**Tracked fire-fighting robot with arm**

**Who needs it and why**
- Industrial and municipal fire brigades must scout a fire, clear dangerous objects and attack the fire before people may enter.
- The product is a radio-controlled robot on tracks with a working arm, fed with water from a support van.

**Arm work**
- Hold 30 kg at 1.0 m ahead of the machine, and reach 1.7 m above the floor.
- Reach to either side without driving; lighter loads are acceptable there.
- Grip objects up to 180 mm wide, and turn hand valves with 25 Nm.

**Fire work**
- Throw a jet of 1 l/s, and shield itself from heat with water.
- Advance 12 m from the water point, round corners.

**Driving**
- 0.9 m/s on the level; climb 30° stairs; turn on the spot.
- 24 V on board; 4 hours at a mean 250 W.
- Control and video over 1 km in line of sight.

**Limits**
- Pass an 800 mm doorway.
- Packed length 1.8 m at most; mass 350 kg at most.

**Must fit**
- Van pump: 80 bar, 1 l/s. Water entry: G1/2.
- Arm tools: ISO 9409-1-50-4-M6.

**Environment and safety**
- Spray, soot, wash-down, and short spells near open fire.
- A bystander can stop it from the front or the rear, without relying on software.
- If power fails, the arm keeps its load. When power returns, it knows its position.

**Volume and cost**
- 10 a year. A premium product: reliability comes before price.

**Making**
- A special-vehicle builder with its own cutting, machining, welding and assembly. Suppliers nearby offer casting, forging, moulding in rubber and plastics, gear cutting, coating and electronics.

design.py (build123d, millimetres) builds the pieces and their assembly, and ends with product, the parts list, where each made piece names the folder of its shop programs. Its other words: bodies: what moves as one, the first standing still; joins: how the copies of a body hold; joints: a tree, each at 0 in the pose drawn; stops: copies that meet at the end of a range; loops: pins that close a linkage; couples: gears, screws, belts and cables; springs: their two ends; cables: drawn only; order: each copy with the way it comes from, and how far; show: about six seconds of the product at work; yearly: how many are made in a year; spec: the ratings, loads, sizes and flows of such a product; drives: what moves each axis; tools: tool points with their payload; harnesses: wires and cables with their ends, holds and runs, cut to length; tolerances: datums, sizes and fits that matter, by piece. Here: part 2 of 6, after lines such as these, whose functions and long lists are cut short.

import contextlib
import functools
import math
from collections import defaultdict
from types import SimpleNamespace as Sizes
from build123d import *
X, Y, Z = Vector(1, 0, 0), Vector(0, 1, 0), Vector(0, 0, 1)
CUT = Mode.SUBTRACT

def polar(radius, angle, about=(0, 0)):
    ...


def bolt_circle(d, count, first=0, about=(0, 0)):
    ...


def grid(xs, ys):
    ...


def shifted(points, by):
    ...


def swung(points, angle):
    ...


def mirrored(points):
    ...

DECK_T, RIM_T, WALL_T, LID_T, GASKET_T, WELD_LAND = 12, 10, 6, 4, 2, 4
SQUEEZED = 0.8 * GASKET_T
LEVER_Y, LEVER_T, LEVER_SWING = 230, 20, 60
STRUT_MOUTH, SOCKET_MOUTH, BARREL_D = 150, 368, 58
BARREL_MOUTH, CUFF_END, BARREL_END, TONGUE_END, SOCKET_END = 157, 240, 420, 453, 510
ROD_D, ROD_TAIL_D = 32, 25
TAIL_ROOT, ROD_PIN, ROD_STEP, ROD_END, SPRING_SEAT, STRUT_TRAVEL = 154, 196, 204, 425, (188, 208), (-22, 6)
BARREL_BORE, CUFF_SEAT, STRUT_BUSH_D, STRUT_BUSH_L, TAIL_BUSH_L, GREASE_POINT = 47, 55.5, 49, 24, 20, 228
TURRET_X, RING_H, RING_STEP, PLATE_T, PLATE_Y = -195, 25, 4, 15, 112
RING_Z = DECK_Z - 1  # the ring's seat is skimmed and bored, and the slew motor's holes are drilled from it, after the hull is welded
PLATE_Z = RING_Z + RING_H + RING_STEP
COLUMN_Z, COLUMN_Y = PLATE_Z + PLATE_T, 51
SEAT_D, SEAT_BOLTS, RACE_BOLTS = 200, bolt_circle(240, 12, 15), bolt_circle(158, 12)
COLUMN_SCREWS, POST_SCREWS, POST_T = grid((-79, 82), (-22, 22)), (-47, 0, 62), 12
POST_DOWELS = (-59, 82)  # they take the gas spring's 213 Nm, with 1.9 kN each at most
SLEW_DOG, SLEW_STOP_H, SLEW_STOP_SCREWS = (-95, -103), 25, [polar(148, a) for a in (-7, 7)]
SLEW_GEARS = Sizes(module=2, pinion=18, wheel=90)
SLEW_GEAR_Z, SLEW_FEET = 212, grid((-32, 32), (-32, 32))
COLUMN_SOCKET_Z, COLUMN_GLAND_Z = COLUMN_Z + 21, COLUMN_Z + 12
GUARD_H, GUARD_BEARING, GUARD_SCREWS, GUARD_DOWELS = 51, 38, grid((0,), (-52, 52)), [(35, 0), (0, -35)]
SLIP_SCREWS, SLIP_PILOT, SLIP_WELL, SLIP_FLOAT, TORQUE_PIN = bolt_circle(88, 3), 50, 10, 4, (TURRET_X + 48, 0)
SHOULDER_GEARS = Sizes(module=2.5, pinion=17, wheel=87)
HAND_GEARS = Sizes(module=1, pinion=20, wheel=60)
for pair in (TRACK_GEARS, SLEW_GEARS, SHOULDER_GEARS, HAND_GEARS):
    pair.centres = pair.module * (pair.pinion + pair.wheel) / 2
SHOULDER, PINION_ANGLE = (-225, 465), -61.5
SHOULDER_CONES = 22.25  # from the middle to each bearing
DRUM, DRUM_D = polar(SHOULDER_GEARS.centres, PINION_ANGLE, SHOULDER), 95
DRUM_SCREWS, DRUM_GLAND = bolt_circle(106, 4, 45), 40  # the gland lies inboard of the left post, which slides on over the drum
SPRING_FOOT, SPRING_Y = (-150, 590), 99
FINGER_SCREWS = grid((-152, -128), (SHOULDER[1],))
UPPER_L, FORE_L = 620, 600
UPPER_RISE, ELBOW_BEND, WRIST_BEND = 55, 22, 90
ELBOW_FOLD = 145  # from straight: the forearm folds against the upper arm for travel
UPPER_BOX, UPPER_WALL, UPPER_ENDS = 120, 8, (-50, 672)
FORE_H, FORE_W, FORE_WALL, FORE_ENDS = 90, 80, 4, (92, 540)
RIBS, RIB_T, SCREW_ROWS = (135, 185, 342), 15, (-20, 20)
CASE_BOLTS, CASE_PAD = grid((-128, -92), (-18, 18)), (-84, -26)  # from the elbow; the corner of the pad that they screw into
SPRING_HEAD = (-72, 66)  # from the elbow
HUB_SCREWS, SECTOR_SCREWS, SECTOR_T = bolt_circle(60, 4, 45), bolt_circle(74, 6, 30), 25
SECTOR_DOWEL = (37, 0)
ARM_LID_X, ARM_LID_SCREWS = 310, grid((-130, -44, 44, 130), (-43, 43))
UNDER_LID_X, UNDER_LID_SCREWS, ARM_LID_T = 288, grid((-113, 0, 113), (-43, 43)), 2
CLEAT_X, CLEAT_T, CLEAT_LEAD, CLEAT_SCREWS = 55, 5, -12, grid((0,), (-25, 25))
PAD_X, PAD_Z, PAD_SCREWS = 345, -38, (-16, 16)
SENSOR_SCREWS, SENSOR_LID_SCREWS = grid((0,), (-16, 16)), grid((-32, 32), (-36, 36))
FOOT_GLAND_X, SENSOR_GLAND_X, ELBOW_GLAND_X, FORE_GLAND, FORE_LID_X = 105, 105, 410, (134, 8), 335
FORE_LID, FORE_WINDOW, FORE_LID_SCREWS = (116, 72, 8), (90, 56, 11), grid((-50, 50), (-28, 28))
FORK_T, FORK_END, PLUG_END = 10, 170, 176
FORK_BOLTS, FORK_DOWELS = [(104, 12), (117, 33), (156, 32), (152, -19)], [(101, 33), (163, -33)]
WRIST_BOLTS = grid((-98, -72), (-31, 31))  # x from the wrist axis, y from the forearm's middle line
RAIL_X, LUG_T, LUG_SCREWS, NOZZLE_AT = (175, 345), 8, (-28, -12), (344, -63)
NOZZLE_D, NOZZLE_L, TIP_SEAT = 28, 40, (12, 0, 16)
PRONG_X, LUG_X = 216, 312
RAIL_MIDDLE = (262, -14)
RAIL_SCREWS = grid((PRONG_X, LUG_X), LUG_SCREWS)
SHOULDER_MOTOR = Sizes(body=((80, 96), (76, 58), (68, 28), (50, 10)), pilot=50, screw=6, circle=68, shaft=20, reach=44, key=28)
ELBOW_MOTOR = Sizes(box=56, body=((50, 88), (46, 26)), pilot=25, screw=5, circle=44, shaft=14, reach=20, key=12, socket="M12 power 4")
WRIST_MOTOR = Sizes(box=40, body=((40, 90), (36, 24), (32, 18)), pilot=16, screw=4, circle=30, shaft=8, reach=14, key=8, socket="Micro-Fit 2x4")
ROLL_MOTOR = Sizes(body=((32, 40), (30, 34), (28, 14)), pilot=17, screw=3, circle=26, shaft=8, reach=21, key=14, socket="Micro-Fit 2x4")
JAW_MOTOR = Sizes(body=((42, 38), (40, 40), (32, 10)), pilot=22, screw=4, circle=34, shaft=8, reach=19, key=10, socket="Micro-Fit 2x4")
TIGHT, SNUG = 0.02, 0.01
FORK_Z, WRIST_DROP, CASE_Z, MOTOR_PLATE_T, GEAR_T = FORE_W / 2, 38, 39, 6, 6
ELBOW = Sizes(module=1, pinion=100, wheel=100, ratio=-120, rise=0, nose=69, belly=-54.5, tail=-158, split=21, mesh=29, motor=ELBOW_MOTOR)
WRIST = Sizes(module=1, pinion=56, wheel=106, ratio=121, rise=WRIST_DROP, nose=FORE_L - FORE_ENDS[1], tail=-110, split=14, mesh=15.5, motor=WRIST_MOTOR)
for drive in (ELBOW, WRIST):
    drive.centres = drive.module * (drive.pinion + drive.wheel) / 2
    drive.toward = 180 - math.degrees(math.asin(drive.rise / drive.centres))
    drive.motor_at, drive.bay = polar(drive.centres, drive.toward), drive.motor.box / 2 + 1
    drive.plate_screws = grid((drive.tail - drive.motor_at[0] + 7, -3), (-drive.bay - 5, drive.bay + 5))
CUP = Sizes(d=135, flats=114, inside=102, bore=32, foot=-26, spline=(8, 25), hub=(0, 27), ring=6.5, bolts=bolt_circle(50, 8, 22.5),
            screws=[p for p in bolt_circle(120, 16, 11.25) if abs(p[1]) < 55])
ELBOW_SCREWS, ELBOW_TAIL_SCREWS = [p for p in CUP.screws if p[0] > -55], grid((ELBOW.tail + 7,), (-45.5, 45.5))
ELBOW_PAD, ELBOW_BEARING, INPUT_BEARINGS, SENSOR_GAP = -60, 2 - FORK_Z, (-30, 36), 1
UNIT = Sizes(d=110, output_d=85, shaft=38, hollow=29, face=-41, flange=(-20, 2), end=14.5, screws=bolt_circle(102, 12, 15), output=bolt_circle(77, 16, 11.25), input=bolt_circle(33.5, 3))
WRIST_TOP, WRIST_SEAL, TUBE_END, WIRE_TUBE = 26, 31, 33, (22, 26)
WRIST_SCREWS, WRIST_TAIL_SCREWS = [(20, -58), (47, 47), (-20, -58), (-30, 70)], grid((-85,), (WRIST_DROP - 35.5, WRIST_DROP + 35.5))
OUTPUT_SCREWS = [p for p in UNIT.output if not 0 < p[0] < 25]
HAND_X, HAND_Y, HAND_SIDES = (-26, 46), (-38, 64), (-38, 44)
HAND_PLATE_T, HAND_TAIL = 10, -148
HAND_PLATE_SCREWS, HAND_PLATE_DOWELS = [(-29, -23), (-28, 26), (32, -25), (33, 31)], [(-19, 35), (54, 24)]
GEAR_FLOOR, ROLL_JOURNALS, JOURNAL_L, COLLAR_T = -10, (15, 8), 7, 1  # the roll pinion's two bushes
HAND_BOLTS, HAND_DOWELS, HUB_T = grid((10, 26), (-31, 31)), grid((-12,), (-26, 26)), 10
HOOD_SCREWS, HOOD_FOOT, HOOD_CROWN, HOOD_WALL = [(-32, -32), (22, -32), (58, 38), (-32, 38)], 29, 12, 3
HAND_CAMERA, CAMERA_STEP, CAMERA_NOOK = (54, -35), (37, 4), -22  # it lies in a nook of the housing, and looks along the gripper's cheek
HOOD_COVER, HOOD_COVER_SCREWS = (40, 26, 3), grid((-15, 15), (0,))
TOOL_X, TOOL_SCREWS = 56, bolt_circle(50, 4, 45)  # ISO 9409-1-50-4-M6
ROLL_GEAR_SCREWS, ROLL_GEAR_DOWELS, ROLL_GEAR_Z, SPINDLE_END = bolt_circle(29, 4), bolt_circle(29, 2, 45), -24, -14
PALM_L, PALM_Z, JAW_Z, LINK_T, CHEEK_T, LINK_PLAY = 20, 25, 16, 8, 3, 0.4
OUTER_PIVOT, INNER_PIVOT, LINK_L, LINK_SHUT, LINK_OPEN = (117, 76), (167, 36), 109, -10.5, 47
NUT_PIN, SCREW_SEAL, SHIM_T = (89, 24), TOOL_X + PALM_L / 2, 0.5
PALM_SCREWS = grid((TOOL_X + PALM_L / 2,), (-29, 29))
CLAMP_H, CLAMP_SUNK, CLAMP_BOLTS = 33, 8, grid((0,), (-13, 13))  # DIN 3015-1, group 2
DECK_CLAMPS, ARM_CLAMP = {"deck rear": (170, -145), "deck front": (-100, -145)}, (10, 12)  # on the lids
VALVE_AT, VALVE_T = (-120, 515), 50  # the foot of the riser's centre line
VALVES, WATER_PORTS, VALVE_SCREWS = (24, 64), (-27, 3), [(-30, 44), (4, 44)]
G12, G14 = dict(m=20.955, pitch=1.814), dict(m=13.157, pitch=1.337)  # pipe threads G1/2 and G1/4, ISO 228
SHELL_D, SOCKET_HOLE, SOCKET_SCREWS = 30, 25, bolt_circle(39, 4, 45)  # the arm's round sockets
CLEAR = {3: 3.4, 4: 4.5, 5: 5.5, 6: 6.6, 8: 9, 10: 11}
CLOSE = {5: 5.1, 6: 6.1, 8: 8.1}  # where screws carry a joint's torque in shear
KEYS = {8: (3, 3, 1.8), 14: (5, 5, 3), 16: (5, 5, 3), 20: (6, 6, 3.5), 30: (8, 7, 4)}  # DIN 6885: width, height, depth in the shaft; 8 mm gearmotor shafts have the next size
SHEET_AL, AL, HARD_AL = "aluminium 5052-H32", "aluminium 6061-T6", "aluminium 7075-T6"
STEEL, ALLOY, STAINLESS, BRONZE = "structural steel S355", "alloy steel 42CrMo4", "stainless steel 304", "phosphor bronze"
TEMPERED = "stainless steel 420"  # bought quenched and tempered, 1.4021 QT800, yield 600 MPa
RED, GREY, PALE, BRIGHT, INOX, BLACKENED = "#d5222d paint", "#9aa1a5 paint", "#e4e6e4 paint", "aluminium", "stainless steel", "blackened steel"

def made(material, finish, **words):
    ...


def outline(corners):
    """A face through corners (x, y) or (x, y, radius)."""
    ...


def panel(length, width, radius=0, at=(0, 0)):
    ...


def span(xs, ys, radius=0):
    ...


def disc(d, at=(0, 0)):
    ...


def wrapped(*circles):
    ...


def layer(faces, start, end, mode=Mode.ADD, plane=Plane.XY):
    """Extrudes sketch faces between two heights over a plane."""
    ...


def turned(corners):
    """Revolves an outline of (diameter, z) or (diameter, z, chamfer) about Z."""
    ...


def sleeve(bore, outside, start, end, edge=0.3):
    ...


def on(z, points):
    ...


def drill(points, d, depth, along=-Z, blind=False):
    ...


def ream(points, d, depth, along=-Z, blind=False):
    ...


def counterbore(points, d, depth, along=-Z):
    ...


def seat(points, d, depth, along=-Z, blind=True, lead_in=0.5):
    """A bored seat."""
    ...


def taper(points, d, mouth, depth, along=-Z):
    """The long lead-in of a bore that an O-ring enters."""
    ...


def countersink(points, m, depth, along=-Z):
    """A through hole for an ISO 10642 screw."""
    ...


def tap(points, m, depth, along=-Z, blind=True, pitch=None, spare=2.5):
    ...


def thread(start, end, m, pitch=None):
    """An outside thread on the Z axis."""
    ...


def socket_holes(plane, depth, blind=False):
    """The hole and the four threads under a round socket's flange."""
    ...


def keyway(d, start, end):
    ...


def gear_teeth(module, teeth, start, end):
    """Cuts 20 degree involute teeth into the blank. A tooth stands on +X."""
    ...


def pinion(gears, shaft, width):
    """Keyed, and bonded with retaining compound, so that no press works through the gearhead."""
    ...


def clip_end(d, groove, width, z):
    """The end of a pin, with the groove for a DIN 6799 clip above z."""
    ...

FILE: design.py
@made(STEEL, GREY)
def make_strut_socket():
    length, depth, room = SOCKET_END - SOCKET_MOUTH, BARREL_END - SOCKET_MOUTH, ROD_END - STRUT_TRAVEL[0] + 2 - SOCKET_MOUTH
    with BuildPart() as part:
        turned([(0, room), (34, room), (34, depth), (BARREL_D + 0.2, depth), (BARREL_D + 0.2, 0, 0.5), (65, 0, 1), (65, length, 4), (0, length)])
        layer(panel(70, LEVER_T + 0.4), TONGUE_END - SOCKET_MOUTH, length, CUT)
    return part.part


@made(STEEL, GREY)
def make_strut_barrel():
    pin, cuff, length = ROD_PIN - BARREL_MOUTH, CUFF_END - BARREL_MOUTH, BARREL_END - BARREL_MOUTH
    with BuildPart() as part:
        turned([(STRUT_BUSH_D, 0, 0.5), (CUFF_SEAT, 0, 1), (CUFF_SEAT, cuff), (BARREL_D, cuff), (BARREL_D, length), (BARREL_BORE, length), (BARREL_BORE, STRUT_BUSH_L), (STRUT_BUSH_D, STRUT_BUSH_L)])
        layer(wrapped((0, pin - STRUT_TRAVEL[1] + 0.1, 4.1), (0, pin - STRUT_TRAVEL[0] - 0.1, 4.1)), -30, 30, CUT, Plane.YZ)  # the pin's slots keep the idler upright
        tap([(0, CUFF_SEAT / 2, GREASE_POINT - BARREL_MOUTH)], 6, 5, -Y, blind=False)
    return part.part


@made(AL, GREY)
def make_strut_cuff():
    """Flush with the barrel, and bedded on it in sealant: it holds the wiper and shuts the pin's slots. The grease nipple keeps it on"""
    bore = CUFF_SEAT + 0.1
    with BuildPart() as part:
        turned([(42, STRUT_MOUTH, 0.5), (BARREL_D, STRUT_MOUTH, 1.5), (BARREL_D, CUFF_END), (bore, CUFF_END, 0.3), (bore, BARREL_MOUTH), (42, BARREL_MOUTH)])
        drill([(0, BARREL_D / 2, GREASE_POINT)], CLEAR[6], 3, -Y)
    return part.part


@made(BRONZE, "bronze")
def make_strut_bush():
    with BuildPart() as part:
        sleeve(ROD_D + 0.16, STRUT_BUSH_D + 0.08, 0, STRUT_BUSH_L, 0.5)
    return part.part


@made(BRONZE, "bronze")
def make_tail_bush():
    """Guides the rod's tail. The spring holds it on the socket's floor"""
    with BuildPart() as part:
        sleeve(ROD_TAIL_D + 0.2, BARREL_BORE - 0.3, 0, TAIL_BUSH_L, 1)
    return part.part


@made(TEMPERED, "chrome")
def make_strut_rod():
    """With its tail it runs in two bushes, 241 mm apart. With the idler 75 mm beside it, bushes and pin bear 1.7 times the thrust:
    it would lock at a friction of 0.58, and at 0.2 the raised lever puts 4.7 kN on the idler and asks 2.4 kN of the actuator."""
    bore = ROD_TAIL_D + 0.03
    with BuildPart() as part:
        turned([(0, -20), (ROD_D, -20, 1.5), (ROD_D, ROD_STEP, 0.5), (bore, ROD_STEP, 0.3), (bore, TAIL_ROOT), (0, TAIL_ROOT)])
        layer([panel(40, 10, at=(0, y)) for y in (-LEVER_T / 2 - 5, LEVER_T / 2 + 5)], -20, 18, CUT)
        tap([(0, LEVER_T / 2, 0)], 16, LEVER_T, -Y, blind=False, pitch=1.5)
        ream([(ROD_D / 2, 0, ROD_PIN)], 8, ROD_D, -X)
    return part.part


@made(TEMPERED, "chrome")
def make_rod_tail():
    """Ground bar, bonded and pinned in the rod. It runs through the spring to the second bush"""
    with BuildPart() as part:
        turned([(0, TAIL_ROOT), (ROD_TAIL_D, TAIL_ROOT, 1), (ROD_TAIL_D, ROD_END, 1.5), (0, ROD_END)])
        drill([(ROD_TAIL_D / 2, 0, ROD_PIN)], 8.2, ROD_TAIL_D, -X)
    return part.part


@made(BRONZE, "bronze")
def make_spring_seat():
    """Bears on the rod's shoulder, and stands clear of the barrel"""
    (start, end), d, bore, neck = SPRING_SEAT, BARREL_BORE - 1.5, ROD_D + 0.1, ROD_TAIL_D + 0.4
    with BuildPart() as part:
        turned([(neck, ROD_STEP, 1), (bore, ROD_STEP), (bore, start, 0.5), (d, start, 0.5), (d, end, 0.5), (neck, end)])
        drill([(d / 2, 0, ROD_PIN)], 8.2, d, -X)
    return part.part


# 94 N/mm and 2450 N as fitted: the drive's peak pull, 1.95 x 1220 N, does not move it
TRACK_SPRING = Sizes(wire=9, outer=46, coils=14, free=218, fitted=BARREL_END - TAIL_BUSH_L - SPRING_SEAT[1])


@made("spring steel", BLACKENED)
def make_track_spring():
    """Drawn as the tube that its coils fill"""
    with BuildPart() as part:
        layer(disc(TRACK_SPRING.outer), 0, TRACK_SPRING.fitted)
        layer(disc(TRACK_SPRING.outer - 2 * TRACK_SPRING.wire), 0, TRACK_SPRING.fitted, CUT)
    return part.part


# ---------------------------------------------------------------- turret and shoulder
@made(ALLOY, BLACKENED)
def make_slew_pinion():
    return pinion(SLEW_GEARS, 16, 22)


@made(ALLOY, BLACKENED)
def make_slew_gear():
    outside, height = SLEW_GEARS.module * (SLEW_GEARS.wheel + 2), RING_Z + RING_STEP - SLEW_GEAR_Z
    with BuildPart() as part:
        turned([(120, 0, 1), (outside, 0, 0.8), (outside, 20, 0.5), (174, 20), (174, height), (129.95, height), (129.95, height + 4, 0.8), (120, height + 4)])
        drill(on(0, RACE_BOLTS), CLEAR[8], height, Z)
        gear_teeth(SLEW_GEARS.module, SLEW_GEARS.wheel, 0, 20)
    return part.part


@made(AL, BRIGHT)
def make_turret_plate():
    """Its edges are milled square, as the posts stand against them."""
    with BuildPart() as part:
        layer(panel(208, 2 * PLATE_Y, 12), 0, PLATE_T)
        layer([disc(16, p) for p in SEAT_BOLTS if abs(p[0]) < 100], 0, PLATE_T, CUT)  # a key reaches the slewing ring's bolts
        seat([(0, 0, 0)], SLIP_PILOT, PLATE_T, Z, blind=False)
        tap(on(0, RACE_BOLTS), 8, PLATE_T, Z, blind=False)
        tap(on(0, SLIP_SCREWS), 4, 9, Z)
        countersink(on(0, COLUMN_SCREWS), 10, PLATE_T, Z)
        tap(on(0, [SLEW_DOG]), 8, PLATE_T, Z, blind=False)
        for side in (-1, 1):
            tap([(x, side * PLATE_Y, PLATE_T / 2) for x in POST_SCREWS], 6, 16, -Y * side)
            ream([(x, side * PLATE_Y, PLATE_T / 2) for x in POST_DOWELS], 6, 12, -Y * side, blind=True)
    return part.part


@made(AL, RED)
def make_slew_stop():
    """A screw's head under the turret plate meets it 3 degrees past each end of the range, before the deck hose is taut"""
    with BuildPart() as part:
        layer(outline(mirrored([polar(130, 14.4), (*polar(167, 14.4), 4)])), 0, SLEW_STOP_H)
        layer(disc(268), 0, SLEW_STOP_H, CUT)
        countersink(on(SLEW_STOP_H, SLEW_STOP_SCREWS), 8, SLEW_STOP_H)
    return part.part


@made(STAINLESS, INOX)
def make_torque_pin():
    """Keeps the slip ring's stator from turning. Its fork slides along the pin and across it, so the ring hangs from the turret alone"""
    with BuildPart() as part:
        layer(disc(10), 0, 20)
        tap([(0, 0, 0)], 5, 12, Z)
    return part.part


TURRET_CAMERA = (-285, 34, 348)


@made(AL, BRIGHT)
def make_column():
    """Drawn in the side view. It holds the shoulder's bearings and its gearmotor. The socket shuts the wires' tunnel in front, and a gland behind."""
    front, rear, top = TURRET_CAMERA[0], TURRET_X + 95, SHOULDER[1] + 50
    with BuildPart() as part:
        layer(outline([(front, COLUMN_Z), (rear, COLUMN_Z), (rear, 408, 30), (SHOULDER[0] + 21, top, 49), (SHOULDER[0] - 50, top, 49), (SHOULDER[0] - 50, 410, 30), (front, 385, 30)]),
              -COLUMN_Y, COLUMN_Y)
        layer(disc(82, DRUM), 8 - COLUMN_Y, COLUMN_Y, CUT)
        layer(disc(70, SHOULDER), -COLUMN_Y, COLUMN_Y, CUT)
        layer(wrapped((0, front + 21, 13), (0, TURRET_X - 12, 13)), COLUMN_Z, COLUMN_Z + 28, CUT, Plane.ZX)  # tunnels for the arm's and the turret's wires
        layer(span((-7, 7), (TURRET_X - 20, rear - 10), 5.5), COLUMN_Z, COLUMN_Z + 12, CUT, Plane.ZX)
        layer(span((-7, 7), (rear - 42, rear - 10), 5.5), COLUMN_Z, COLUMN_Z + 19, CUT, Plane.ZX)
        seat(on(-COLUMN_Y, [DRUM]), SHOULDER_MOTOR.pilot, 8, Z, blind=False)
        countersink(on(-COLUMN_Y, bolt_circle(SHOULDER_MOTOR.circle, 4, 45, DRUM)), 6, 8, Z)
        for side in (-1, 1):
            seat(on(side * COLUMN_Y, [SHOULDER]), 80 - TIGHT, COLUMN_Y - SHOULDER_CONES, -Z * side)
        tap(on(COLUMN_Y, shifted(DRUM_SCREWS, DRUM)), 4, 10)
        tap(on(-COLUMN_Y, shifted(swung(GUARD_SCREWS, PINION_ANGLE), DRUM)), 8, 21, Z)
        ream(on(-COLUMN_Y, shifted(GUARD_DOWELS, DRUM)), 6, 8, Z)
        socket_holes(Plane((front, COLUMN_SOCKET_Z, 0), x_dir=Z, z_dir=-X), 30, blind=True)
        tap([(rear, COLUMN_GLAND_Z, 0)], 12, 13, -X, blind=False, pitch=1.5)
        tap([(TURRET_X + x, COLUMN_Z, y) for x, y in COLUMN_SCREWS], 10, 23, Y)
        tap([(front, TURRET_CAMERA[2], -TURRET_CAMERA[1])], 12, 12, X, pitch=1)
    return part.part


@made(AL, BRIGHT)
def make_motor_drum():
    with BuildPart() as part:
        turned([(0, 108), (84, 108), (84, 0, 0.5), (116, 0), (116, 5, 0.5), (DRUM_D, 5), (DRUM_D, 108, 3), (76, 112), (74, 116), (0, 116)])
        layer([panel(120, 20, at=(0, y)) for y in (-60, 60)], 0, 5, CUT)
        drill(on(0, DRUM_SCREWS), CLEAR[4], 5, Z)
        counterbore([(DRUM_D / 2, 0, DRUM_GLAND)], 19, 1.2, -X)
        tap([(DRUM_D / 2 - 1.2, 0, DRUM_GLAND)], 12, 5, -X, blind=False, pitch=1.5)
    return part.part


@made(AL, BRIGHT)
def make_pinion_guard():
    """Carries the pinion's outer bearing, and keeps fingers and hoses out of the mesh. Its x points to the shoulder axis"""
    gears = SHOULDER_GEARS
    with BuildPart() as part:
        layer(outline(mirrored([(-39, 24, 8), (-16, 63, 8), (12, 63, 8), (34, 30, 8)])), 0, GUARD_H)
        for d, x in ((56, 0), (gears.module * (gears.wheel + 2) + 6, gears.centres)):
            layer(disc(d, (x, 0)), 0, GUARD_BEARING, CUT)
        seat([(0, 0, GUARD_BEARING)], 55, 10.5, Z, lead_in=0)
        drill(on(0, GUARD_SCREWS), CLEAR[8], GUARD_H, Z)
        ream([(x, -y, 0) for x, y in swung(GUARD_DOWELS, -PINION_ANGLE - 180)], 6, GUARD_H, Z)
    return part.part


def post(valves):
    """Drawn in the side view. The left one also carries the valve block and the shoulder sensor's finger."""
    rear = TURRET_X + 95
    with BuildPart() as part:
        layer(outline([(TURRET_X - 68, PLATE_Z, 4), (rear, PLATE_Z, 4), (rear, SPRING_FOOT[1] + 16, 12), (SPRING_FOOT[0] - 16, SPRING_FOOT[1] + 16, 14),
                       (SPRING_FOOT[0] - 16, 420, 20), (DRUM[0] - 62, 392, 40), (DRUM[0] - 62, 312, 14), (TURRET_X - 68, 298, 6)]), 0, POST_T)
        layer(disc(DRUM_D + 2, DRUM), 0, POST_T, CUT)
        drill([(TURRET_X + x, PLATE_Z + PLATE_T / 2, POST_T) for x in POST_SCREWS], CLEAR[6], POST_T)
        ream([(TURRET_X + x, PLATE_Z + PLATE_T / 2, POST_T) for x in POST_DOWELS], 6, POST_T)
        tap(on(POST_T, [SPRING_FOOT]), 10, POST_T, blind=False)
        if valves:
            countersink(on(0, shifted(VALVE_SCREWS, VALVE_AT)), 6, POST_T, Z)
            drill(on(POST_T, FINGER_SCREWS), CLEAR[6], POST_T)
    return part.part


@made(AL, BRIGHT)
def make_left_post():
    return post(True)


@made(AL, BRIGHT)
def make_right_post():
    return post(False)


FINGER_REACH = 34


@made(AL, BRIGHT)
def make_sensor_finger():
    """Reaches from the left post to the shoulder axis, and holds the sensor's magnet still."""
    first, last = (x - SHOULDER[0] for x, _ in FINGER_SCREWS)
    with BuildPart() as part:
        layer(outline([(first - 10, 0), (last + 10, 0), (last + 10, FINGER_REACH, 8), (-8, FINGER_REACH), (-8, FINGER_REACH - 8), (first - 10, FINGER_REACH - 8, 8)]), -7.5, 7.5)
        tap([(x, 0, 0) for x in (first, last)], 6, 16, Y)
        counterbore([(0, FINGER_REACH, 0)], 6.1, 3, -Y)
    return part.part


@made(ALLOY, "zinc steel")
def make_shoulder_shaft():
    """Its head is the hub on the upper arm's left side. Ground to h6, it slides through fork, sleeves, cones and sector by hand, and its end screw clamps them solid."""
    head, end = -UPPER_BOX / 2, UPPER_BOX / 2 + SECTOR_T - 0.5
    with BuildPart() as part:
        turned([(0, head - 6), (78, head - 6, 1), (78, head), (39.99, head), (39.99, end, 1.5), (0, end)])
        tap([(0, 0, end)], 8, 18)
        tap(on(head - 6, SENSOR_SCREWS), 3, 7, Z)
        countersink(on(head - 6, HUB_SCREWS), 5, 6, Z)
    return part.part


@made(ALLOY, BLACKENED)
def make_shoulder_spacer():
    """Sets the tapered bearings: it is faced to the measured gap between their cones, less 0.02 for preload. Its collar keeps it in line for the shaft"""
    end = SHOULDER_CONES
    with BuildPart() as part:
        turned([(40.2, -end, 0.8), (48, -end, 0.3), (48, -1.5), (69, -1.5, 0.3), (69, 1.5, 0.3), (48, 1.5), (48, end, 0.3), (40.2, end, 0.8)])
    return part.part


@made(STAINLESS, INOX)
def make_seal_sleeve():
    """Faced so that sleeves, cones and spacer just fill the arm's fork."""
    with BuildPart() as part:
        sleeve(40.05, 50, 0, 10, 0.5)
    return part.part


SECTOR_MIDDLE = PINION_ANGLE + 360 / SHOULDER_GEARS.wheel * 8  # the tooth that meets the pinion when the arm stands upright
SECTOR_FIXTURE = [polar(75, a) for a in (-75, 0, 75)]  # holes to hold it by


@made(ALLOY, "zinc steel")
def make_shoulder_sector():
    gears = SHOULDER_GEARS
    edge, (pin, *screws) = 360 / gears.wheel * 24.5, on(0, swung([SECTOR_DOWEL, *SECTOR_SCREWS], 180 - UPPER_RISE - SECTOR_MIDDLE))
    with BuildPart() as part:
        layer(disc(gears.module * (gears.wheel + 2)), 0, SECTOR_T)
        layer(outline([polar(130, edge), (*polar(98, edge), 4), (-52, 30, 30), (-52, -30, 30), (*polar(98, -edge), 4), polar(130, -edge), (-130, -130), (-130, 130)]), 0, SECTOR_T, CUT)
        seat([(0, 0, SECTOR_T)], 40, SECTOR_T, blind=False)
        drill(screws, CLOSE[8], SECTOR_T, Z)
        counterbore(screws, 14, 8, Z)
        ream([pin], 6, SECTOR_T, Z)
        drill(on(0, SECTOR_FIXTURE), CLEAR[6], SECTOR_T, Z)
        gear_teeth(gears.module, gears.wheel, 0, SECTOR_T)
    return part.part


@made(ALLOY, "zinc steel")
def make_shoulder_pinion():
    """Keyed and bonded on the gearmotor's shaft. Its hub runs in the guard, so that the teeth lie between two bearings."""
    bore, outside, width, end = SHOULDER_MOTOR.shaft + 0.03, SHOULDER_GEARS.module * (SHOULDER_GEARS.pinion + 2), 26, 39
    with BuildPart() as part:
        turned([(bore, 0, 0.3), (outside, 0, 0.3), (outside, width, 0.3), (35 + SNUG, width), (35 + SNUG, end, 0.8), (bore, end, 0.3)])
        keyway(SHOULDER_MOTOR.shaft, 0, end)
        gear_teeth(SHOULDER_GEARS.module, SHOULDER_GEARS.pinion, 0, width)
    return part.part


def spring_stud(eye, screwed):
    """Screws in at z = 0 and carries a gas spring's eye."""
    with BuildPart() as part:
        turned([(0, -screwed), (10, -screwed, 1), (10, -2), (7.7, -2), (7.7, 0), (17, 0), (17, eye - 5.2), (9.95, eye - 5.2), *clip_end(9.95, 8, 1.05, eye + 5.2)])
        thread(-2, -screwed, 10)
        layer([panel(4, 16, at=(x, 0)) for x in (-9, 9)], eye - 11, eye - 5.2, CUT)  # spanner flats
    return part.part


@made(TEMPERED, INOX)
def make_long_spring_stud():
    return spring_stud(SPRING_Y - UPPER_BOX / 2 + UPPER_WALL, 16)


@made(TEMPERED, INOX)
def make_short_spring_stud():
    return spring_stud(PLATE_Y - SPRING_Y, POST_T)


# ---------------------------------------------------------------- upper arm and forearm
# Ribs, plug and gear cases are fitted to the measured box section; they are drawn at its nominal width
@made(AL, RED)
def make_upper_arm():
    """A box section whose ends are cut back to forks."""
    half, inside, (foot, tip) = UPPER_BOX / 2, UPPER_BOX / 2 - UPPER_WALL, UPPER_ENDS
    with BuildPart() as part:
        layer(panel(UPPER_BOX, UPPER_BOX, 4), foot, tip, plane=Plane.YZ)
        layer(panel(2 * inside, 2 * inside), foot, tip, CUT, Plane.YZ)
        layer(outline(mirrored([(foot, 55, 22), (60, half), (480, half), (520, 56), (tip, 55, 26)])), -half, half, Mode.INTERSECT)
        layer([span((-inside, inside), xs, 11) for xs in ((foot - 20, 140), (476, tip + 20))] + [panel(66, 230, 12, (0, ARM_LID_X))], inside - 8, half, CUT, Plane.ZX)
        layer([span((-inside, inside), xs, 11) for xs in ((foot - 20, 70), (450, tip + 20))] + [panel(44, 80, 12, (0, UNDER_LID_X))], -half, 8 - inside, CUT, Plane.ZX)
        for side in (-1, 1):
            seat([(0, 0, side * half)], 40, UPPER_WALL, -Z * side, blind=False)
            drill(on(side * half, grid(RIBS, SCREW_ROWS)), CLEAR[6], UPPER_WALL, -Z * side)
            drill(on(side * half, shifted(CASE_BOLTS, (UPPER_L, 0))), CLOSE[8], UPPER_WALL, -Z * side)
        tap(on(half, SECTOR_SCREWS), 8, UPPER_WALL, blind=False)
        ream(on(half, [SECTOR_DOWEL]), 6, UPPER_WALL)
        tap(on(-half, HUB_SCREWS + shifted(CLEAT_SCREWS, (CLEAT_X, 0))), 5, UPPER_WALL, Z, blind=False)
        drill([(UPPER_L, 0, -half)], 24.25, UPPER_WALL, Z)  # the elbow sensor's nose
        tap(on(-half, shifted(SENSOR_SCREWS, (UPPER_L, 0))), 3, UPPER_WALL, Z, blind=False)
        tap(on(-half, shifted(SENSOR_LID_SCREWS, (UPPER_L, 0))), 4, UPPER_WALL, Z, blind=False)
        tap([(SENSOR_GLAND_X, 0, -half)], 10, UPPER_WALL, Z, blind=False, pitch=1)
        tap([(ELBOW_GLAND_X, -25, half)], 16, UPPER_WALL, blind=False, pitch=1.5)
        tap([(FOOT_GLAND_X, -half, 0)], 20, UPPER_WALL, Y, blind=False, pitch=1.5)
        tap([(PAD_X + x, -half, PAD_Z) for x in PAD_SCREWS] + [(UNDER_LID_X + x, -half, z) for x, z in UNDER_LID_SCREWS], 4, UPPER_WALL, Y, blind=False)
        tap([(ARM_LID_X + x, half, z) for x, z in ARM_LID_SCREWS], 4, UPPER_WALL, -Y, blind=False)
    return part.part


@made(AL, BRIGHT)
def make_arm_rib():
    """Stiffens the box against twisting"""
    inside = UPPER_BOX - 2 * UPPER_WALL
    with BuildPart() as part:
        layer(panel(inside - 0.6, inside, 6), -RIB_T / 2, RIB_T / 2)
        layer(panel(84, 66, 14), -RIB_T / 2, RIB_T / 2, CUT)
        for side in (-1, 1):
            tap([(x, side * inside / 2, 0) for x in SCREW_ROWS], 6, 11, -Y * side)
    return part.part


@made(SHEET_AL, RED)
def make_arm_lid():
    with BuildPart() as part:
        layer(panel(280, 102, 8), 0, ARM_LID_T)
        layer([disc(CLEAR[4], p) for p in ARM_LID_SCREWS] + [disc(CLEAR[6], p) for p in shifted(CLAMP_BOLTS, ARM_CLAMP)], 0, ARM_LID_T, CUT)
    return part.part


@made(SHEET_AL, RED)
def make_under_lid():
    """On the upper arm's underside, over the hand hole at the harness's tie."""
    with BuildPart() as part:
        layer(panel(246, 102, 8), 0, ARM_LID_T)
        layer([disc(CLEAR[4], p) for p in UNDER_LID_SCREWS + [(PAD_X - UNDER_LID_X + x, PAD_Z) for x in PAD_SCREWS]], 0, ARM_LID_T, CUT)
    return part.part


@made(AL, RED)
def make_lead_cleat():
    """Holds the shoulder sensor's lead on the arm's side."""
    with BuildPart() as part:
        layer(panel(12, 62, 4), 0, CLEAT_T)
        layer(panel(14, 3.4, at=(0, CLEAT_LEAD)), 0, 3, CUT)
        drill(on(0, CLEAT_SCREWS), CLEAR[5], CLEAT_T, Z)
    return part.part


@made("acetal (POM)", "white plastic")
def make_rest_pad():
    with BuildPart() as part:
        layer(panel(58, 36, 6), 0, 10)
        countersink(on(10, grid(PAD_SCREWS, (0,))), 4, 10)
    return part.part


@made(AL, RED)
def make_sensor_lid():
    with BuildPart() as part:
        layer(panel(80, 88, 8), 0, 14)
        layer([panel(48, 52, 10), span((0, 50), (-3.5, 3.5))], 0, 11.5, CUT)
        drill(on(0, SENSOR_LID_SCREWS), CLEAR[4], 14, Z)
    return part.part


def folded(corners):
    """Where corners on the elbow's case lie on the forearm when it is folded."""
    return swung(corners, ELBOW_FOLD)


def fork_plate(side):
    """Its scallop passes the case's pad as the arm folds"""
    half, slope = FORE_H / 2, math.tan(math.radians(180 - ELBOW_FOLD))
    (x, y), = folded(shifted([CASE_PAD], (1.5, -1.5)))
    layer(outline([(-44, -half, 44), (x - (y + half) * slope, -half, 12), (x, y, 9.5), (x + (y + half) / slope, -half, 30),
                   (FORK_END, -half, 6), (FORK_END, half, 6), (-44, half, 44)]), *sorted((0, side * FORK_T)))
    countersink(on(side * FORK_T, FORK_BOLTS), 8, FORK_T, -Z * side)


def forearm_mitre():
    """Between the fork plates the forearm's root is cut back, to fold against the case's belly"""
    layer(outline(folded([(-60, 0), (-200, 0), (-200, ELBOW.belly - 1.5), (-60, ELBOW.belly - 1.5)])), -FORE_W, FORE_W, CUT)


@made(STEEL, RED)
def make_left_fork_plate():
    """The elbow drives it. Two dowels, reamed through it into the forearm and its plug, pass the torque on."""
    with BuildPart() as part:
        fork_plate(-1)
        ream([(0, 0, -FORK_T)], 25, FORK_T, Z)
        ream(on(-FORK_T, FORK_DOWELS), 8, FORK_T, Z)
        tap(on(-FORK_T, CUP.bolts), 10, FORK_T, Z, blind=False)
        tap(on(-FORK_T, [FORE_GLAND]), 16, FORK_T, Z, blind=False, pitch=1.5)
    return part.part


@made(STEEL, RED)
def make_right_fork_plate():
    """It runs on the elbow's cover."""
    with BuildPart() as part:
        fork_plate(1)
        seat([(0, 0, 0)], 65 - SNUG, 7, Z)
        seat([(0, 0, 7)], 59, 0.5, Z, lead_in=0)
        socket_holes(Plane((*FORE_GLAND, FORK_T)), FORK_T)
    return part.part


@made(AL, RED)
def make_forearm():
    half = FORE_W / 2
    with BuildPart() as part:
        layer(panel(FORE_H, FORE_W, 4), *FORE_ENDS, plane=Plane.YZ)
        layer(panel(FORE_H - 2 * FORE_WALL, FORE_W - 2 * FORE_WALL), *FORE_ENDS, CUT, Plane.YZ)
        layer(panel(*FORE_WINDOW, (FORE_LID_X, 0)), 0, half, CUT)  # reaches the wrist motor's plug
        forearm_mitre()
        ream(on(-half, FORK_DOWELS), 8, FORE_WALL, Z)
        for side in (-1, 1):
            drill(on(side * half, FORK_BOLTS), CLOSE[8], FORE_WALL, -Z * side)
            drill(on(side * half, [FORE_GLAND]), SOCKET_HOLE if side > 0 else 16, FORE_WALL, -Z * side)
            drill(on(side * half, shifted(WRIST_BOLTS, (FORE_L, 0))), CLOSE[6], FORE_WALL, -Z * side)
        tap(on(half, shifted(FORE_LID_SCREWS, (FORE_LID_X, 0))), 4, FORE_WALL, blind=False)
        tap(on(-half, [RAIL_MIDDLE, *RAIL_SCREWS]), 4, FORE_WALL, Z, blind=False)
    return part.part


@made(SHEET_AL, RED)
def make_forearm_lid():
    with BuildPart() as part:
        layer(panel(*FORE_LID), 0, LID_T)
        layer([disc(CLEAR[4], p) for p in FORE_LID_SCREWS], 0, LID_T, CUT)
        socket_holes(Plane.XY.offset(LID_T), LID_T)
    return part.part


@made("silicone", "black rubber")
def make_forearm_gasket():
    with BuildPart() as part:
        layer(panel(*FORE_LID), 0, GASKET_T)
        layer([panel(*FORE_WINDOW), *[disc(CLEAR[4], p) for p in FORE_LID_SCREWS]], 0, GASKET_T, CUT)
    return part.part


@made(AL, RED)
def make_forearm_plug():
    """Shuts the forearm's root and takes the fork's bolts"""
    half, start = FORE_W / 2 - FORE_WALL, FORE_ENDS[0]
    with BuildPart() as part:
        layer(panel(FORE_H - 2 * FORE_WALL - 0.4, 2 * half, 3), start, PLUG_END, plane=Plane.YZ)
        layer(panel(34, 60, 11, (FORE_GLAND[1], 0)), FORE_GLAND[0] - 15, PLUG_END, CUT, Plane.YZ)
        forearm_mitre()
        ream(on(-half, FORK_DOWELS), 8, 18, Z, blind=True)
        for side in (-1, 1):
            tap(on(side * half, FORK_BOLTS), 8, 18, -Z * side)
            drill(on(side * half, [FORE_GLAND]), SOCKET_HOLE if side > 0 else 16, 8, -Z * side)
    return part.part


@made(SHEET_AL, "white paint")
def make_nozzle_rail():
    with BuildPart() as part:
        layer(outline([(RAIL_X[0], -36, 4), (RAIL_X[1], -36, 6), (RAIL_X[1], 18, 16), (RAIL_X[0] + 25, 12, 20), (RAIL_X[0], -8, 8)]), 0, LID_T)
        layer([disc(CLEAR[4], p) for p in (RAIL_MIDDLE, *RAIL_SCREWS)], 0, LID_T, CUT)
    return part.part


def lug(x, corners, *eyes):
    """Hangs from the rail on two screws at x."""
    with BuildPart() as part:
        layer(outline(shifted([(-8, -4, 5), (8, -4, 5), *corners], (x, 0))), 0, LUG_T)
        drill(on(LUG_T, grid((x,), LUG_SCREWS)), CLEAR[4], LUG_T)
        for eye in eyes:
            drill(on(LUG_T, [eye]), 8.2, LUG_T)
    return part.part


@made(AL, RED)
def make_nozzle_lug():
    return lug(LUG_X, [(8, -52, 8), (43, -52, 10), (43, -74, 10), (10, -82, 14), (-10, -54, 20)], NOZZLE_AT)


@made(AL, RED)
def make_rail_prong():
    """A foam branch that is clamped to the lug in the nozzle's place leans on it."""
    return lug(PRONG_X, [(10, -40, 20), (14, -72, 3), (6, -72, 3), (-8, -40, 20)])

@made("brass C360", "brass")
def make_attack_nozzle():
    """Lies across the forearm, and is aimed by turning it on its stud. The hose enters its far end, and the tip stands in its side."""
    stud = -LUG_T - 7
    with BuildPart() as part:
        turned([(0, stud), (8, stud, 0.8), (8, -5), (6, -5), (6, -2), (8, -2), (8, 0), (NOZZLE_D, 0, 1), (NOZZLE_D, NOZZLE_L, 3), (0, NOZZLE_L)])
        thread(-5, stud, 8)
        tap([(0, 0, NOZZLE_L)], depth=11, **G14)
        drill([(0, 0, NOZZLE_L)], 10, NOZZLE_L - 9, blind=True)
        counterbore([(NOZZLE_D / 2, 0, TIP_SEAT[2])], 15, NOZZLE_D / 2 - TIP_SEAT[0], -X)
        tap([TIP_SEAT], 10, 8, -X, pitch=1)
    return part.part


# ---------------------------------------------------------------- drives of the elbow and the wrist
def motor_plate_outline(drive, play=0, past=0):
    """Counts from the gearmotor's shaft."""
    bay, tail = drive.bay, drive.tail - drive.motor_at[0] - past
    return outline(mirrored([(tail, bay + 10 + play), (0.2 * bay + play, bay + 10 + play, 7), (bay + 0.5 + play, 0.6 * bay + play, 7)]))


def motor_bay(drive):
    """The gearmotor is let in on its plate, which lies flush under the cover."""
    at, floor = Pos(drive.motor_at), drive.split - MOTOR_PLATE_T
    layer(at * wrapped((-80, 0, drive.bay), (0, 0, drive.bay)), floor - drive.motor.body[0][0] - 1, drive.split, CUT)
    layer(at * motor_plate_outline(drive, 0.2, 5), floor, drive.split, CUT)
    tap(on(floor, shifted(drive.plate_screws, drive.motor_at)), 4, 9)


def gear_room(drive):
    with BuildSketch(mode=Mode.PRIVATE) as room:
        add([disc(drive.module * (drive.wheel + 4)), disc(drive.module * (drive.pinion + 4), (-drive.centres, 0))])
        fillet([v for v in room.vertices() if abs(v.Y) > 1], 2)
    layer(Rot(0, 0, drive.toward - 180) * room.face(), drive.split, drive.mesh + GEAR_T + 1, CUT)


def motor_plate(drive):
    with BuildPart() as part:
        layer(motor_plate_outline(drive), 0, MOTOR_PLATE_T)
        ream([(0, 0, MOTOR_PLATE_T)], drive.motor.pilot, MOTOR_PLATE_T)
        countersink(on(MOTOR_PLATE_T, bolt_circle(drive.motor.circle, 4, 45)), drive.motor.screw, MOTOR_PLATE_T)
        countersink(on(MOTOR_PLATE_T, drive.plate_screws), 4, MOTOR_PLATE_T)
    return part.part


def flatted(d, flats, radius):
    with BuildSketch(mode=Mode.PRIVATE) as shape:
        Circle(d / 2)
        Rectangle(2 * d, flats, mode=Mode.INTERSECT)
        fillet([v for v in shape.vertices() if abs(v.Y) > 1], radius)
    return shape.face()


def elbow_half(side):
    """No higher than the upper arm, but for the ear that takes the gas spring's stud. Its pad lies against the arm's wall; ahead of the pad and under it the forearm's fork turns."""
    d, half, inside, (stud_x, stud_y), (pad_x, pad_y) = ELBOW, UPPER_BOX / 2, UPPER_BOX / 2 - UPPER_WALL, SPRING_HEAD, CASE_PAD
    tail = outline([(d.tail, 0.5 - inside, 5), (-126, 0.5 - inside, 20), (-110, d.belly, 20), (-66, d.belly, 20), (-40, -half, 20), (0, -half), (0, half), (stud_x + 22, half, 12),
                    (stud_x + 8, stud_y + 12, 12), (stud_x - 9, stud_y + 12, 12), (-100, 56, 12), (-126, inside - 0.5, 20), (d.tail, inside - 0.5, 5)])
    layer([flatted(2 * d.nose, UPPER_BOX, 20), tail], *sorted((d.split, side * inside)))
    layer(outline([(ELBOW_PAD, 90), (ELBOW_PAD, 16, 12), (pad_x, -1, 12), (pad_x, pad_y, 8), (d.tail - 1, pad_y), (d.tail - 1, -90), (90, -90), (90, 90)]),
          *sorted((side * CASE_Z, side * inside)), CUT)
    layer(flatted(CUP.d, CUP.flats + 0.6, 11), *CUP.spline, CUT)


def elbow_pad_threads(side):
    inside = UPPER_BOX / 2 - UPPER_WALL
    tap(on(side * inside, CASE_BOLTS), 8, 16, -Z * side, blind=False)
    tap(on(side * inside, [SPRING_HEAD]), 10, 19, -Z * side)


@made(AL, RED)
def make_elbow_case():
    """The cup goes in from +z, the output bearing from -z."""
    d, floor = ELBOW, CUP.foot + 0.5
    with BuildPart() as part:
        elbow_half(-1)
        motor_bay(d)
        seat([(0, 0, CUP.spline[0])], CUP.inside + 5, CUP.spline[0] - floor, lead_in=0)
        seat([(0, 0, floor)], 84, floor + CASE_Z, blind=False, lead_in=0)
        seat([(0, 0, -CASE_Z)], 90 - SNUG, CASE_Z + ELBOW_BEARING + 10, Z)
        tap(on(CUP.spline[0], ELBOW_SCREWS), 6, 16)
        tap(on(d.split, ELBOW_TAIL_SCREWS), 4, 14)
        elbow_pad_threads(-1)
    return part.part


@made(AL, RED)
def make_elbow_cover():
    """The circular spline centres it. Its spigot carries the right fork plate outside, and the input shaft inside."""
    d, inside = ELBOW, UPPER_BOX / 2 - UPPER_WALL
    with BuildPart() as part:
        elbow_half(1)
        layer(disc(54), CASE_Z, FORK_Z)
        layer(disc(49.97), FORK_Z, FORK_Z + 7)
        gear_room(d)
        seat([(0, 0, INPUT_BEARINGS[1])], 26, 8, Z)
        countersink(on(CASE_Z, ELBOW_SCREWS), 6, CASE_Z - CUP.spline[1])
        for spot, face in zip(ELBOW_TAIL_SCREWS, (CASE_Z, inside)):
            countersink(on(face, [spot]), 4, face - d.split)
        elbow_pad_threads(1)
    return part.part


MAGNET_Z = UPPER_WALL - UPPER_BOX / 2 + SENSOR_GAP


@made(STAINLESS, INOX)
def make_elbow_hub():
    """Clamped between the cup and the left fork plate. It is not magnetic, and holds the sensor's magnet."""
    top, floor = INPUT_BEARINGS[0] + 8, INPUT_BEARINGS[0]
    with BuildPart() as part:
        turned([(0, MAGNET_Z), (24.98, MAGNET_Z, 0.8), (24.98, -FORK_Z), (76, -FORK_Z), (76, ELBOW_BEARING), (70 + SNUG, ELBOW_BEARING), (70 + SNUG, CUP.foot, 0.8),
                (CUP.bore - 0.02, CUP.foot), (CUP.bore - 0.02, top, 0.5), (26, top, 0.5), (26, floor), (21, floor), (21, floor - 1), (0, floor - 1)])
        drill(on(CUP.foot, CUP.bolts), CLEAR[10], CUP.foot + FORK_Z)
        drill([(0, 0, MAGNET_Z)], 6.1, 3, Z, blind=True)
    return part.part


INPUT_KEY = (19, 28)  # middle and length, under the wave generator and the gear


@made(ALLOY, BLACKENED)
def make_elbow_input_shaft():
    (first, second), d = INPUT_BEARINGS, ELBOW_MOTOR.shaft
    with BuildPart() as part:
        turned([(0, first + 0.5), (10 + SNUG, first + 0.5, 0.5), (10 + SNUG, first + 8), (d, first + 8), (d, first + 10), (18, first + 10), (18, CUP.hub[0]), (d, CUP.hub[0]),
                (d, second, 0.3), (10 + SNUG, second), (10 + SNUG, second + 7.5, 0.5), (0, second + 7.5)])
        layer(key_outline(d, INPUT_KEY[1], INPUT_KEY[0]), d / 2 - KEYS[d][2], d / 2, CUT, Plane.YZ)
    return part.part


@made(ALLOY, BLACKENED)
def make_elbow_gear():
    """Two alike, keyed and bonded: one on the gearmotor, one on the input shaft."""
    bore, outside, hub = ELBOW_MOTOR.shaft + 0.03, ELBOW.module * (ELBOW.wheel + 2), CUP.hub[1] - ELBOW.mesh
    with BuildPart() as part:
        turned([(bore, hub, 0.3), (28, hub), (28, 0), (outside, 0, 0.3), (outside, GEAR_T, 0.3), (bore, GEAR_T, 0.3)])
        keyway(ELBOW_MOTOR.shaft, hub, GEAR_T)
        gear_teeth(ELBOW.module, ELBOW.wheel, 0, GEAR_T)
    return part.part


@made(AL, BRIGHT)
def make_elbow_motor_plate():
    return motor_plate(ELBOW)


def wrist_half(side, height):
    """The head, and the plug that goes into the forearm, with a relief for the cutter at its root."""
    d, top, plug_y = WRIST, WRIST_DROP + FORE_H / 2, FORE_H / 2 - FORE_WALL - 0.2
    layer(outline([(-d.nose, -27, 48), (-25, -65, 10), (25, -65, 10), (d.nose, -27, 48), (d.nose, d.nose - 4, 22), (-20, top, 20), (-d.nose, top)]), *sorted((d.split, height)))
    plug = outline(mirrored([(d.tail, plug_y), (-d.nose - 10.5, plug_y), (-d.nose - 10.5, plug_y - 5.3, 5.2), (-d.nose, plug_y - 5.3, 5.2), (-d.nose, plug_y), (1 - d.nose, plug_y)]))
    layer(Pos(0, WRIST_DROP) * plug, *sorted((d.split, side * (FORK_Z - FORE_WALL))))
    return top


def wrist_plug_threads(side):
    tap(on(side * (FORK_Z - FORE_WALL), shifted(WRIST_BOLTS, (0, WRIST_DROP))), 6, 9.5, -Z * side, spare=2)


@made(HARD_AL, BRIGHT)
def make_wrist_case():
    """The strain wave unit goes in from -z, inside a shroud."""
    d, floor = WRIST, UNIT.flange[1]
    with BuildPart() as part:
        top = wrist_half(-1, floor - 2)
        layer([disc(2 * d.nose - 2), outline([(-d.nose, top - FORE_H), polar(d.nose - 1, 199), polar(d.nose - 1, 67), (14 - d.nose, top), (-d.nose, top)])], -CASE_Z, floor)
        motor_bay(d)
        seat([(0, 0, -CASE_Z)], UNIT.d, CASE_Z + floor, Z)
        seat([(0, 0, d.split)], 84, d.split - floor, blind=False, lead_in=0)
        tap(on(d.split, UNIT.screws), 4, d.split - floor, blind=False)
        tap(on(d.split, WRIST_SCREWS + WRIST_TAIL_SCREWS), 4, 9.5)
        wrist_plug_threads(-1)
    return part.part


@made(HARD_AL, BRIGHT)
def make_wrist_cover():
    d, pad = WRIST, FORK_Z - FORE_WALL
    with BuildPart() as part:
        top = wrist_half(1, WRIST_TOP)
        layer(span((-d.nose, 6 - d.nose), (top - FORE_H, top)), WRIST_TOP, CASE_Z)  # shuts the forearm's end
        layer(disc(48), WRIST_TOP, WRIST_SEAL)
        gear_room(d)
        seat([(0, 0, WRIST_SEAL)], 37, 7)
        counterbore([(0, 0, WRIST_SEAL - 7)], 30, 2)
        countersink(on(WRIST_TOP, WRIST_SCREWS), 4, WRIST_TOP - d.split)
        countersink(on(pad, WRIST_TAIL_SCREWS), 4, pad - d.split)
        wrist_plug_threads(1)
    return part.part


@made(ALLOY, BLACKENED)
def make_wrist_gear():
    """Sits over the end of the unit's hollow input shaft, and is screwed to it."""
    outside, end = WRIST.module * (WRIST.wheel + 2), UNIT.end - WRIST.mesh
    with BuildPart() as part:
        turned([(27, end), (UNIT.shaft + 0.03, end), (UNIT.shaft + 0.03, end - 4, 0.5), (46, end - 4), (46, 0), (outside, 0, 0.3), (outside, GEAR_T, 0.3), (92, GEAR_T), (92, 3), (27, 3)])
        drill(on(3, UNIT.input), CLEAR[3], 3 - end)
        gear_teeth(WRIST.module, WRIST.wheel, 0, GEAR_T)
    return part.part


@made(ALLOY, BLACKENED)
def make_wrist_pinion():
    return pinion(WRIST, WRIST_MOTOR.shaft, GEAR_T + 1)


@made(AL, BRIGHT)
def make_wrist_motor_plate():
    return motor_plate(WRIST)


# ---------------------------------------------------------------- hand and gripper
@made(HARD_AL, BRIGHT)
def make_wrist_hub():
    """Centred on the unit's output flange, and held on it by twelve screws. Its tube shields the hand's wires from the input shaft, and ends in their gland."""
    back, (bore, tube) = UNIT.face - HUB_T, WIRE_TUBE
    with BuildPart() as part:
        turned([(bore, back, 2), (92, back, 0.5), (92, UNIT.face, 0.5), (47.97, UNIT.face), (47.97, UNIT.face + 2.5, 0.5), (tube, UNIT.face + 2.5), (tube, TUBE_END, 0.8), (0, TUBE_END),
                (0, TUBE_END - 10), (bore, TUBE_END - 10)])
        tap([(0, 0, TUBE_END)], 16, 10, blind=False, pitch=1.5)
        countersink(on(back, OUTPUT_SCREWS), 4, HUB_T, Z)
        tap(on(back, HAND_BOLTS), 5, HUB_T, Z, blind=False)
        ream(on(back, HAND_DOWELS), 6, HUB_T, Z)
    return part.part


def hand_outline():
    """Seen along the roll axis. One corner swells round the camera's tail."""
    (low, high), (outer, inner), swell = HAND_Y, HAND_SIDES, HAND_CAMERA[1] - 10
    return outline([(low, outer, 6), (CAMERA_STEP[0], outer, 12), (HAND_CAMERA[0] - 4, swell, 10), (high, swell, 10), (high, inner, 6), (low, inner, 6)])


@made(HARD_AL, PALE)
def make_hand_housing():
    """Drawn with z along the roll axis."""
    (rear, front), (outer, inner), (root, step), roll = HAND_X, HAND_SIDES, CAMERA_STEP, HAND_GEARS.centres
    with BuildPart() as part:
        layer(outline([(HAND_Y[0], outer, 6), (root, outer), (root, CAMERA_NOOK, 10.5), (HAND_Y[1], CAMERA_NOOK, 6), (HAND_Y[1], inner, 6), (HAND_Y[0], inner, 6)]), rear, step)
        layer(outline([(HAND_Y[0], outer, 6), (root, outer), (root, inner), (HAND_Y[0], inner, 6)]), step, front)
        layer([disc(66), wrapped((20, 0, 13), (roll, 0, 13))], rear, GEAR_FLOOR, CUT)
        layer(disc(50), rear, front, CUT)
        layer(wrapped((rear - 10, 0, 7), (0, 0, 7)), inner - 9, inner, CUT, Plane.ZX)  # the wires' way from the wrist hub
        seat([(0, 0, front)], 62 - SNUG, 12)
        seat([(0, 0, GEAR_FLOOR)], 62 - SNUG, 12, Z, lead_in=0)
        seat([(roll, 0, GEAR_FLOOR)], ROLL_JOURNALS[1] + 2, JOURNAL_L, Z, lead_in=0)
        drill([(y, inner, x) for x, y in HAND_BOLTS], CLOSE[5], 42, -Y)
        counterbore([(y, outer, x) for x, y in HAND_BOLTS], 9.5, 41, Y)
        tap(on(rear, HOOD_SCREWS + HAND_PLATE_SCREWS), 4, 12, Z)
        ream(on(rear, HAND_PLATE_DOWELS), 5, 10, Z, blind=True)
        ream([(y, inner, x) for x, y in HAND_DOWELS], 6.03, 9, -Y, blind=True)
    return part.part


@made(AL, BRIGHT)
def make_hand_plate():
    """Carries both motors and the camera. Two dowels, reamed through it at assembly, place it on the housing and take the tooth force, and four screws of its own hold it there."""
    roll = (HAND_GEARS.centres, 0)
    with BuildPart() as part:
        layer(hand_outline(), 0, HAND_PLATE_T)
        layer(span((-7, 7), (27, 50), 4), 0, HAND_PLATE_T, CUT)
        for motor, at in ((JAW_MOTOR, (0, 0)), (ROLL_MOTOR, roll)):
            ream(on(HAND_PLATE_T, [at]), motor.pilot, HAND_PLATE_T)
            countersink(on(HAND_PLATE_T, bolt_circle(motor.circle, 4, 45, at)), motor.screw, HAND_PLATE_T)
        drill(on(HAND_PLATE_T, HOOD_SCREWS), CLEAR[4], HAND_PLATE_T)
        tap(on(HAND_PLATE_T, [HAND_CAMERA]), 12, HAND_PLATE_T, blind=False, pitch=1)
        ream(on(HAND_PLATE_T, HAND_PLATE_DOWELS), 5, HAND_PLATE_T)
        countersink(on(0, HAND_PLATE_SCREWS), 4, HAND_PLATE_T, Z)
    return part.part


HOOD_X, HOOD_FLAT = HAND_X[0] - HAND_PLATE_T - SQUEEZED, -22
HOOD_WINDOW = Plane((36, HOOD_FLAT, -92), x_dir=Z, z_dir=-Y)


def hood_lobes(wall=0):
    """A round lobe over the jaw motor and its wires, and a flatter one over the roll motor."""
    with BuildSketch(mode=Mode.PRIVATE) as lobes:
        add([disc(62 - 2 * wall, (0, 4)), span((0, HAND_Y[1] - wall), (HOOD_FLAT + wall, 28 - wall), 14 - wall)])
        fillet([v for v in lobes.vertices() if 10 < v.X < 30], 11 + wall)
    return lobes.face()


def hood_room():
    """In the foot the wires come up from the wrist, and the camera's lead from its corner."""
    (x, y), far, side = HAND_CAMERA, HAND_Y[1] - HOOD_WALL, HAND_SIDES[1] - 4
    return outline([(-33, -27, 14), (x - 12, -27, 6), (x - 6, y - 7, 6.5), (far, y - 7, 6.5), (far, side, 20), (-33, side, 18)])


@made(AL, BRIGHT)
def make_hand_hood():
    """A square foot, and two lobes with a rounded crown that follow the motors. Drawn with z along the roll axis."""
    shoulder = HOOD_X - HOOD_FOOT
    with BuildPart() as part:
        layer(hood_lobes(), HAND_TAIL, shoulder)
        fillet(part.edges().group_by(Axis.Z)[0], HOOD_CROWN)
        layer(hand_outline(), shoulder, HOOD_X)
        layer(hood_room(), shoulder + HOOD_WALL, HOOD_X, CUT)
        layer(hood_lobes(HOOD_WALL), HAND_TAIL + 8, HOOD_X, CUT)
        layer(wrapped((0, 4, 23), (40, 3, 16)), HAND_TAIL + HOOD_WALL, HOOD_X, CUT)  # the motors' wires bend here
        drill(on(HOOD_X, HOOD_SCREWS), CLEAR[4], HOOD_FOOT)
        drill([HOOD_WINDOW.origin], 18, HOOD_WALL, Y)
        tap([HOOD_WINDOW.from_local_coords(p) for p in HOOD_COVER_SCREWS], 3, HOOD_WALL, Y, blind=False)
    return part.part


@made(SHEET_AL, "#4b545c paint")
def make_hood_cover():
    """Shuts the hole through which the camera's lead is drawn."""
    with BuildPart() as part:
        layer(panel(*HOOD_COVER), 0, 2)
        layer([disc(CLEAR[3], p) for p in HOOD_COVER_SCREWS], 0, 2, CUT)
    return part.part


@made("silicone", "black rubber")
def make_hood_gasket():
    with BuildPart() as part:
        layer(hand_outline(), 0, GASKET_T)
        layer([hood_room(), *[disc(CLEAR[4], p) for p in HOOD_SCREWS]], 0, GASKET_T, CUT)
    return part.part


@made(STAINLESS, INOX)
def make_roll_spindle():
    """Its face is a tool flange ISO 9409-1-50-4-M6."""
    with BuildPart() as part:
        turned([(18, SPINDLE_END), (40 + SNUG, SPINDLE_END, 0.5), (40 + SNUG, HAND_X[1]), (45, HAND_X[1]), (45, HAND_X[1] + 1), (63, HAND_X[1] + 1), (63, TOOL_X, 0.5), (31.5, TOOL_X, 0.3), (31.5, TOOL_X - 10.5), (28.2, TOOL_X - 10.5), (28.2, TOOL_X - 12 - SHIM_T), (18, TOOL_X - 12 - SHIM_T)])
        tap(on(TOOL_X, TOOL_SCREWS), 6, 10, blind=False)
        ream([(25, 0, TOOL_X)], 6, 10)
        tap(on(SPINDLE_END, ROLL_GEAR_SCREWS), 4, 12, Z)
        ream(on(SPINDLE_END, ROLL_GEAR_DOWELS), 5, 10, Z, blind=True)
    return part.part


@made(ALLOY, BLACKENED)
def make_roll_gear():
    """Centred on the spindle and screwed hard against its end, which leaves the bearings 0.05 of end play. Two dowels carry the torque."""
    outside, web, rim = HAND_GEARS.module * (HAND_GEARS.wheel + 2), SPINDLE_END - ROLL_GEAR_Z, 13.95
    with BuildPart() as part:
        turned([(18, 0), (outside, 0, 0.3), (outside, 12, 0.3), (46, 12), (46, rim), (40.04, rim, 0.3), (40.04, web), (18, web)])
        countersink(on(0, ROLL_GEAR_SCREWS), 4, web, Z)
        ream(on(0, ROLL_GEAR_DOWELS), 5, web, Z)
        gear_teeth(HAND_GEARS.module, HAND_GEARS.wheel, 0, 12)
    return part.part


@made(ALLOY, BLACKENED)
def make_roll_pinion():
    """Runs in a bush on each side of its teeth, so that the gearhead's keyed shaft bears torque alone"""
    start, end, (hub, tip) = HAND_X[0] + COLLAR_T + 0.1, GEAR_FLOOR - COLLAR_T - 0.1, (d - 0.04 for d in ROLL_JOURNALS)
    bore, outside, mouth, floor = ROLL_MOTOR.shaft + 0.03, HAND_GEARS.module * (HAND_GEARS.pinion + 2), start - JOURNAL_L, end - 3
    with BuildPart() as part:
        turned([(0, floor), (bore, floor), (bore, mouth, 0.3), (hub, mouth, 0.5), (hub, start), (outside, start, 0.3), (outside, end, 0.3), (tip, end), (tip, end + JOURNAL_L, 0.5), (0, end + JOURNAL_L)])
        keyway(ROLL_MOTOR.shaft, mouth, floor - 2.5)
        gear_teeth(HAND_GEARS.module, HAND_GEARS.pinion, start, end)
    return part.part


@made(STAINLESS, INOX)
def make_jaw_screw():
    """Its collar runs between two thrust bearings in the tool flange's recess"""
    tail, collar, start, end = HAND_X[0] - 3, TOOL_X - 8, TOOL_X + PALM_L + 1, 158
    with BuildPart() as part:
        turned([(0, tail + 16), (8.03, tail + 16), (8.03, tail, 0.3), (14.95, tail, 0.5), (14.95, collar), (28, collar), (28, collar + 4), (14.95, collar + 4),
                (14.95, SCREW_SEAL - 1.6), (12, SCREW_SEAL - 1.6), (12, SCREW_SEAL + 1.6), (14.95, SCREW_SEAL + 1.6), (14.95, start - 4), (11, start - 4), (11, start), (14, start), (14, end, 1.5), (0, end)])
        thread(start, end, 14)
        keyway(8, tail, tail + 12.5)
    return part.part


@made(BRONZE, "bronze")
def make_jaw_nut():
    with BuildPart() as part:
        layer(panel(20, 2 * NUT_PIN[1] + 18, 5), -JAW_Z, JAW_Z)
        ream(on(JAW_Z, grid((0,), (-NUT_PIN[1], NUT_PIN[1]))), 8, 2 * JAW_Z)
        tap([(10, 0, 0)], 14, 20, -X, blind=False)
    return part.part


@made(HARD_AL, BRIGHT)
def make_palm():
    """Mates with the tool flange ISO 9409-1-50-4-M6."""
    with BuildPart() as part:
        layer(panel(72, 2 * PALM_Z, 3), 0, PALM_L)
        ream([(0, 0, PALM_L)], 16, PALM_L)  # squeezes the screw's O-ring by a fifth
        taper([(0, 0, 0)], 16, 18, 3, Z)
        drill(on(PALM_L, TOOL_SCREWS), CLEAR[6], PALM_L)
        counterbore(on(PALM_L, TOOL_SCREWS), 11, 8)
        counterbore([(25, 0, 0)], 6.05, 7, Z)
        for side in (-1, 1):
            tap([(y, side * PALM_Z, x - TOOL_X) for x, y in PALM_SCREWS], 6, 12, -Y * side)
    return part.part


@made(STAINLESS, "#8497a3 paint")
def make_gripper_cheek():
    with BuildPart() as part:
        layer(outline(mirrored([(TOOL_X, 42, 8), (116, 96, 14), (192, 60, 10), (208, 28, 8)])), 0, CHEEK_T)
        drill(on(CHEEK_T, mirrored([OUTER_PIVOT, INNER_PIVOT]) + PALM_SCREWS), CLOSE[6], CHEEK_T)
    return part.part
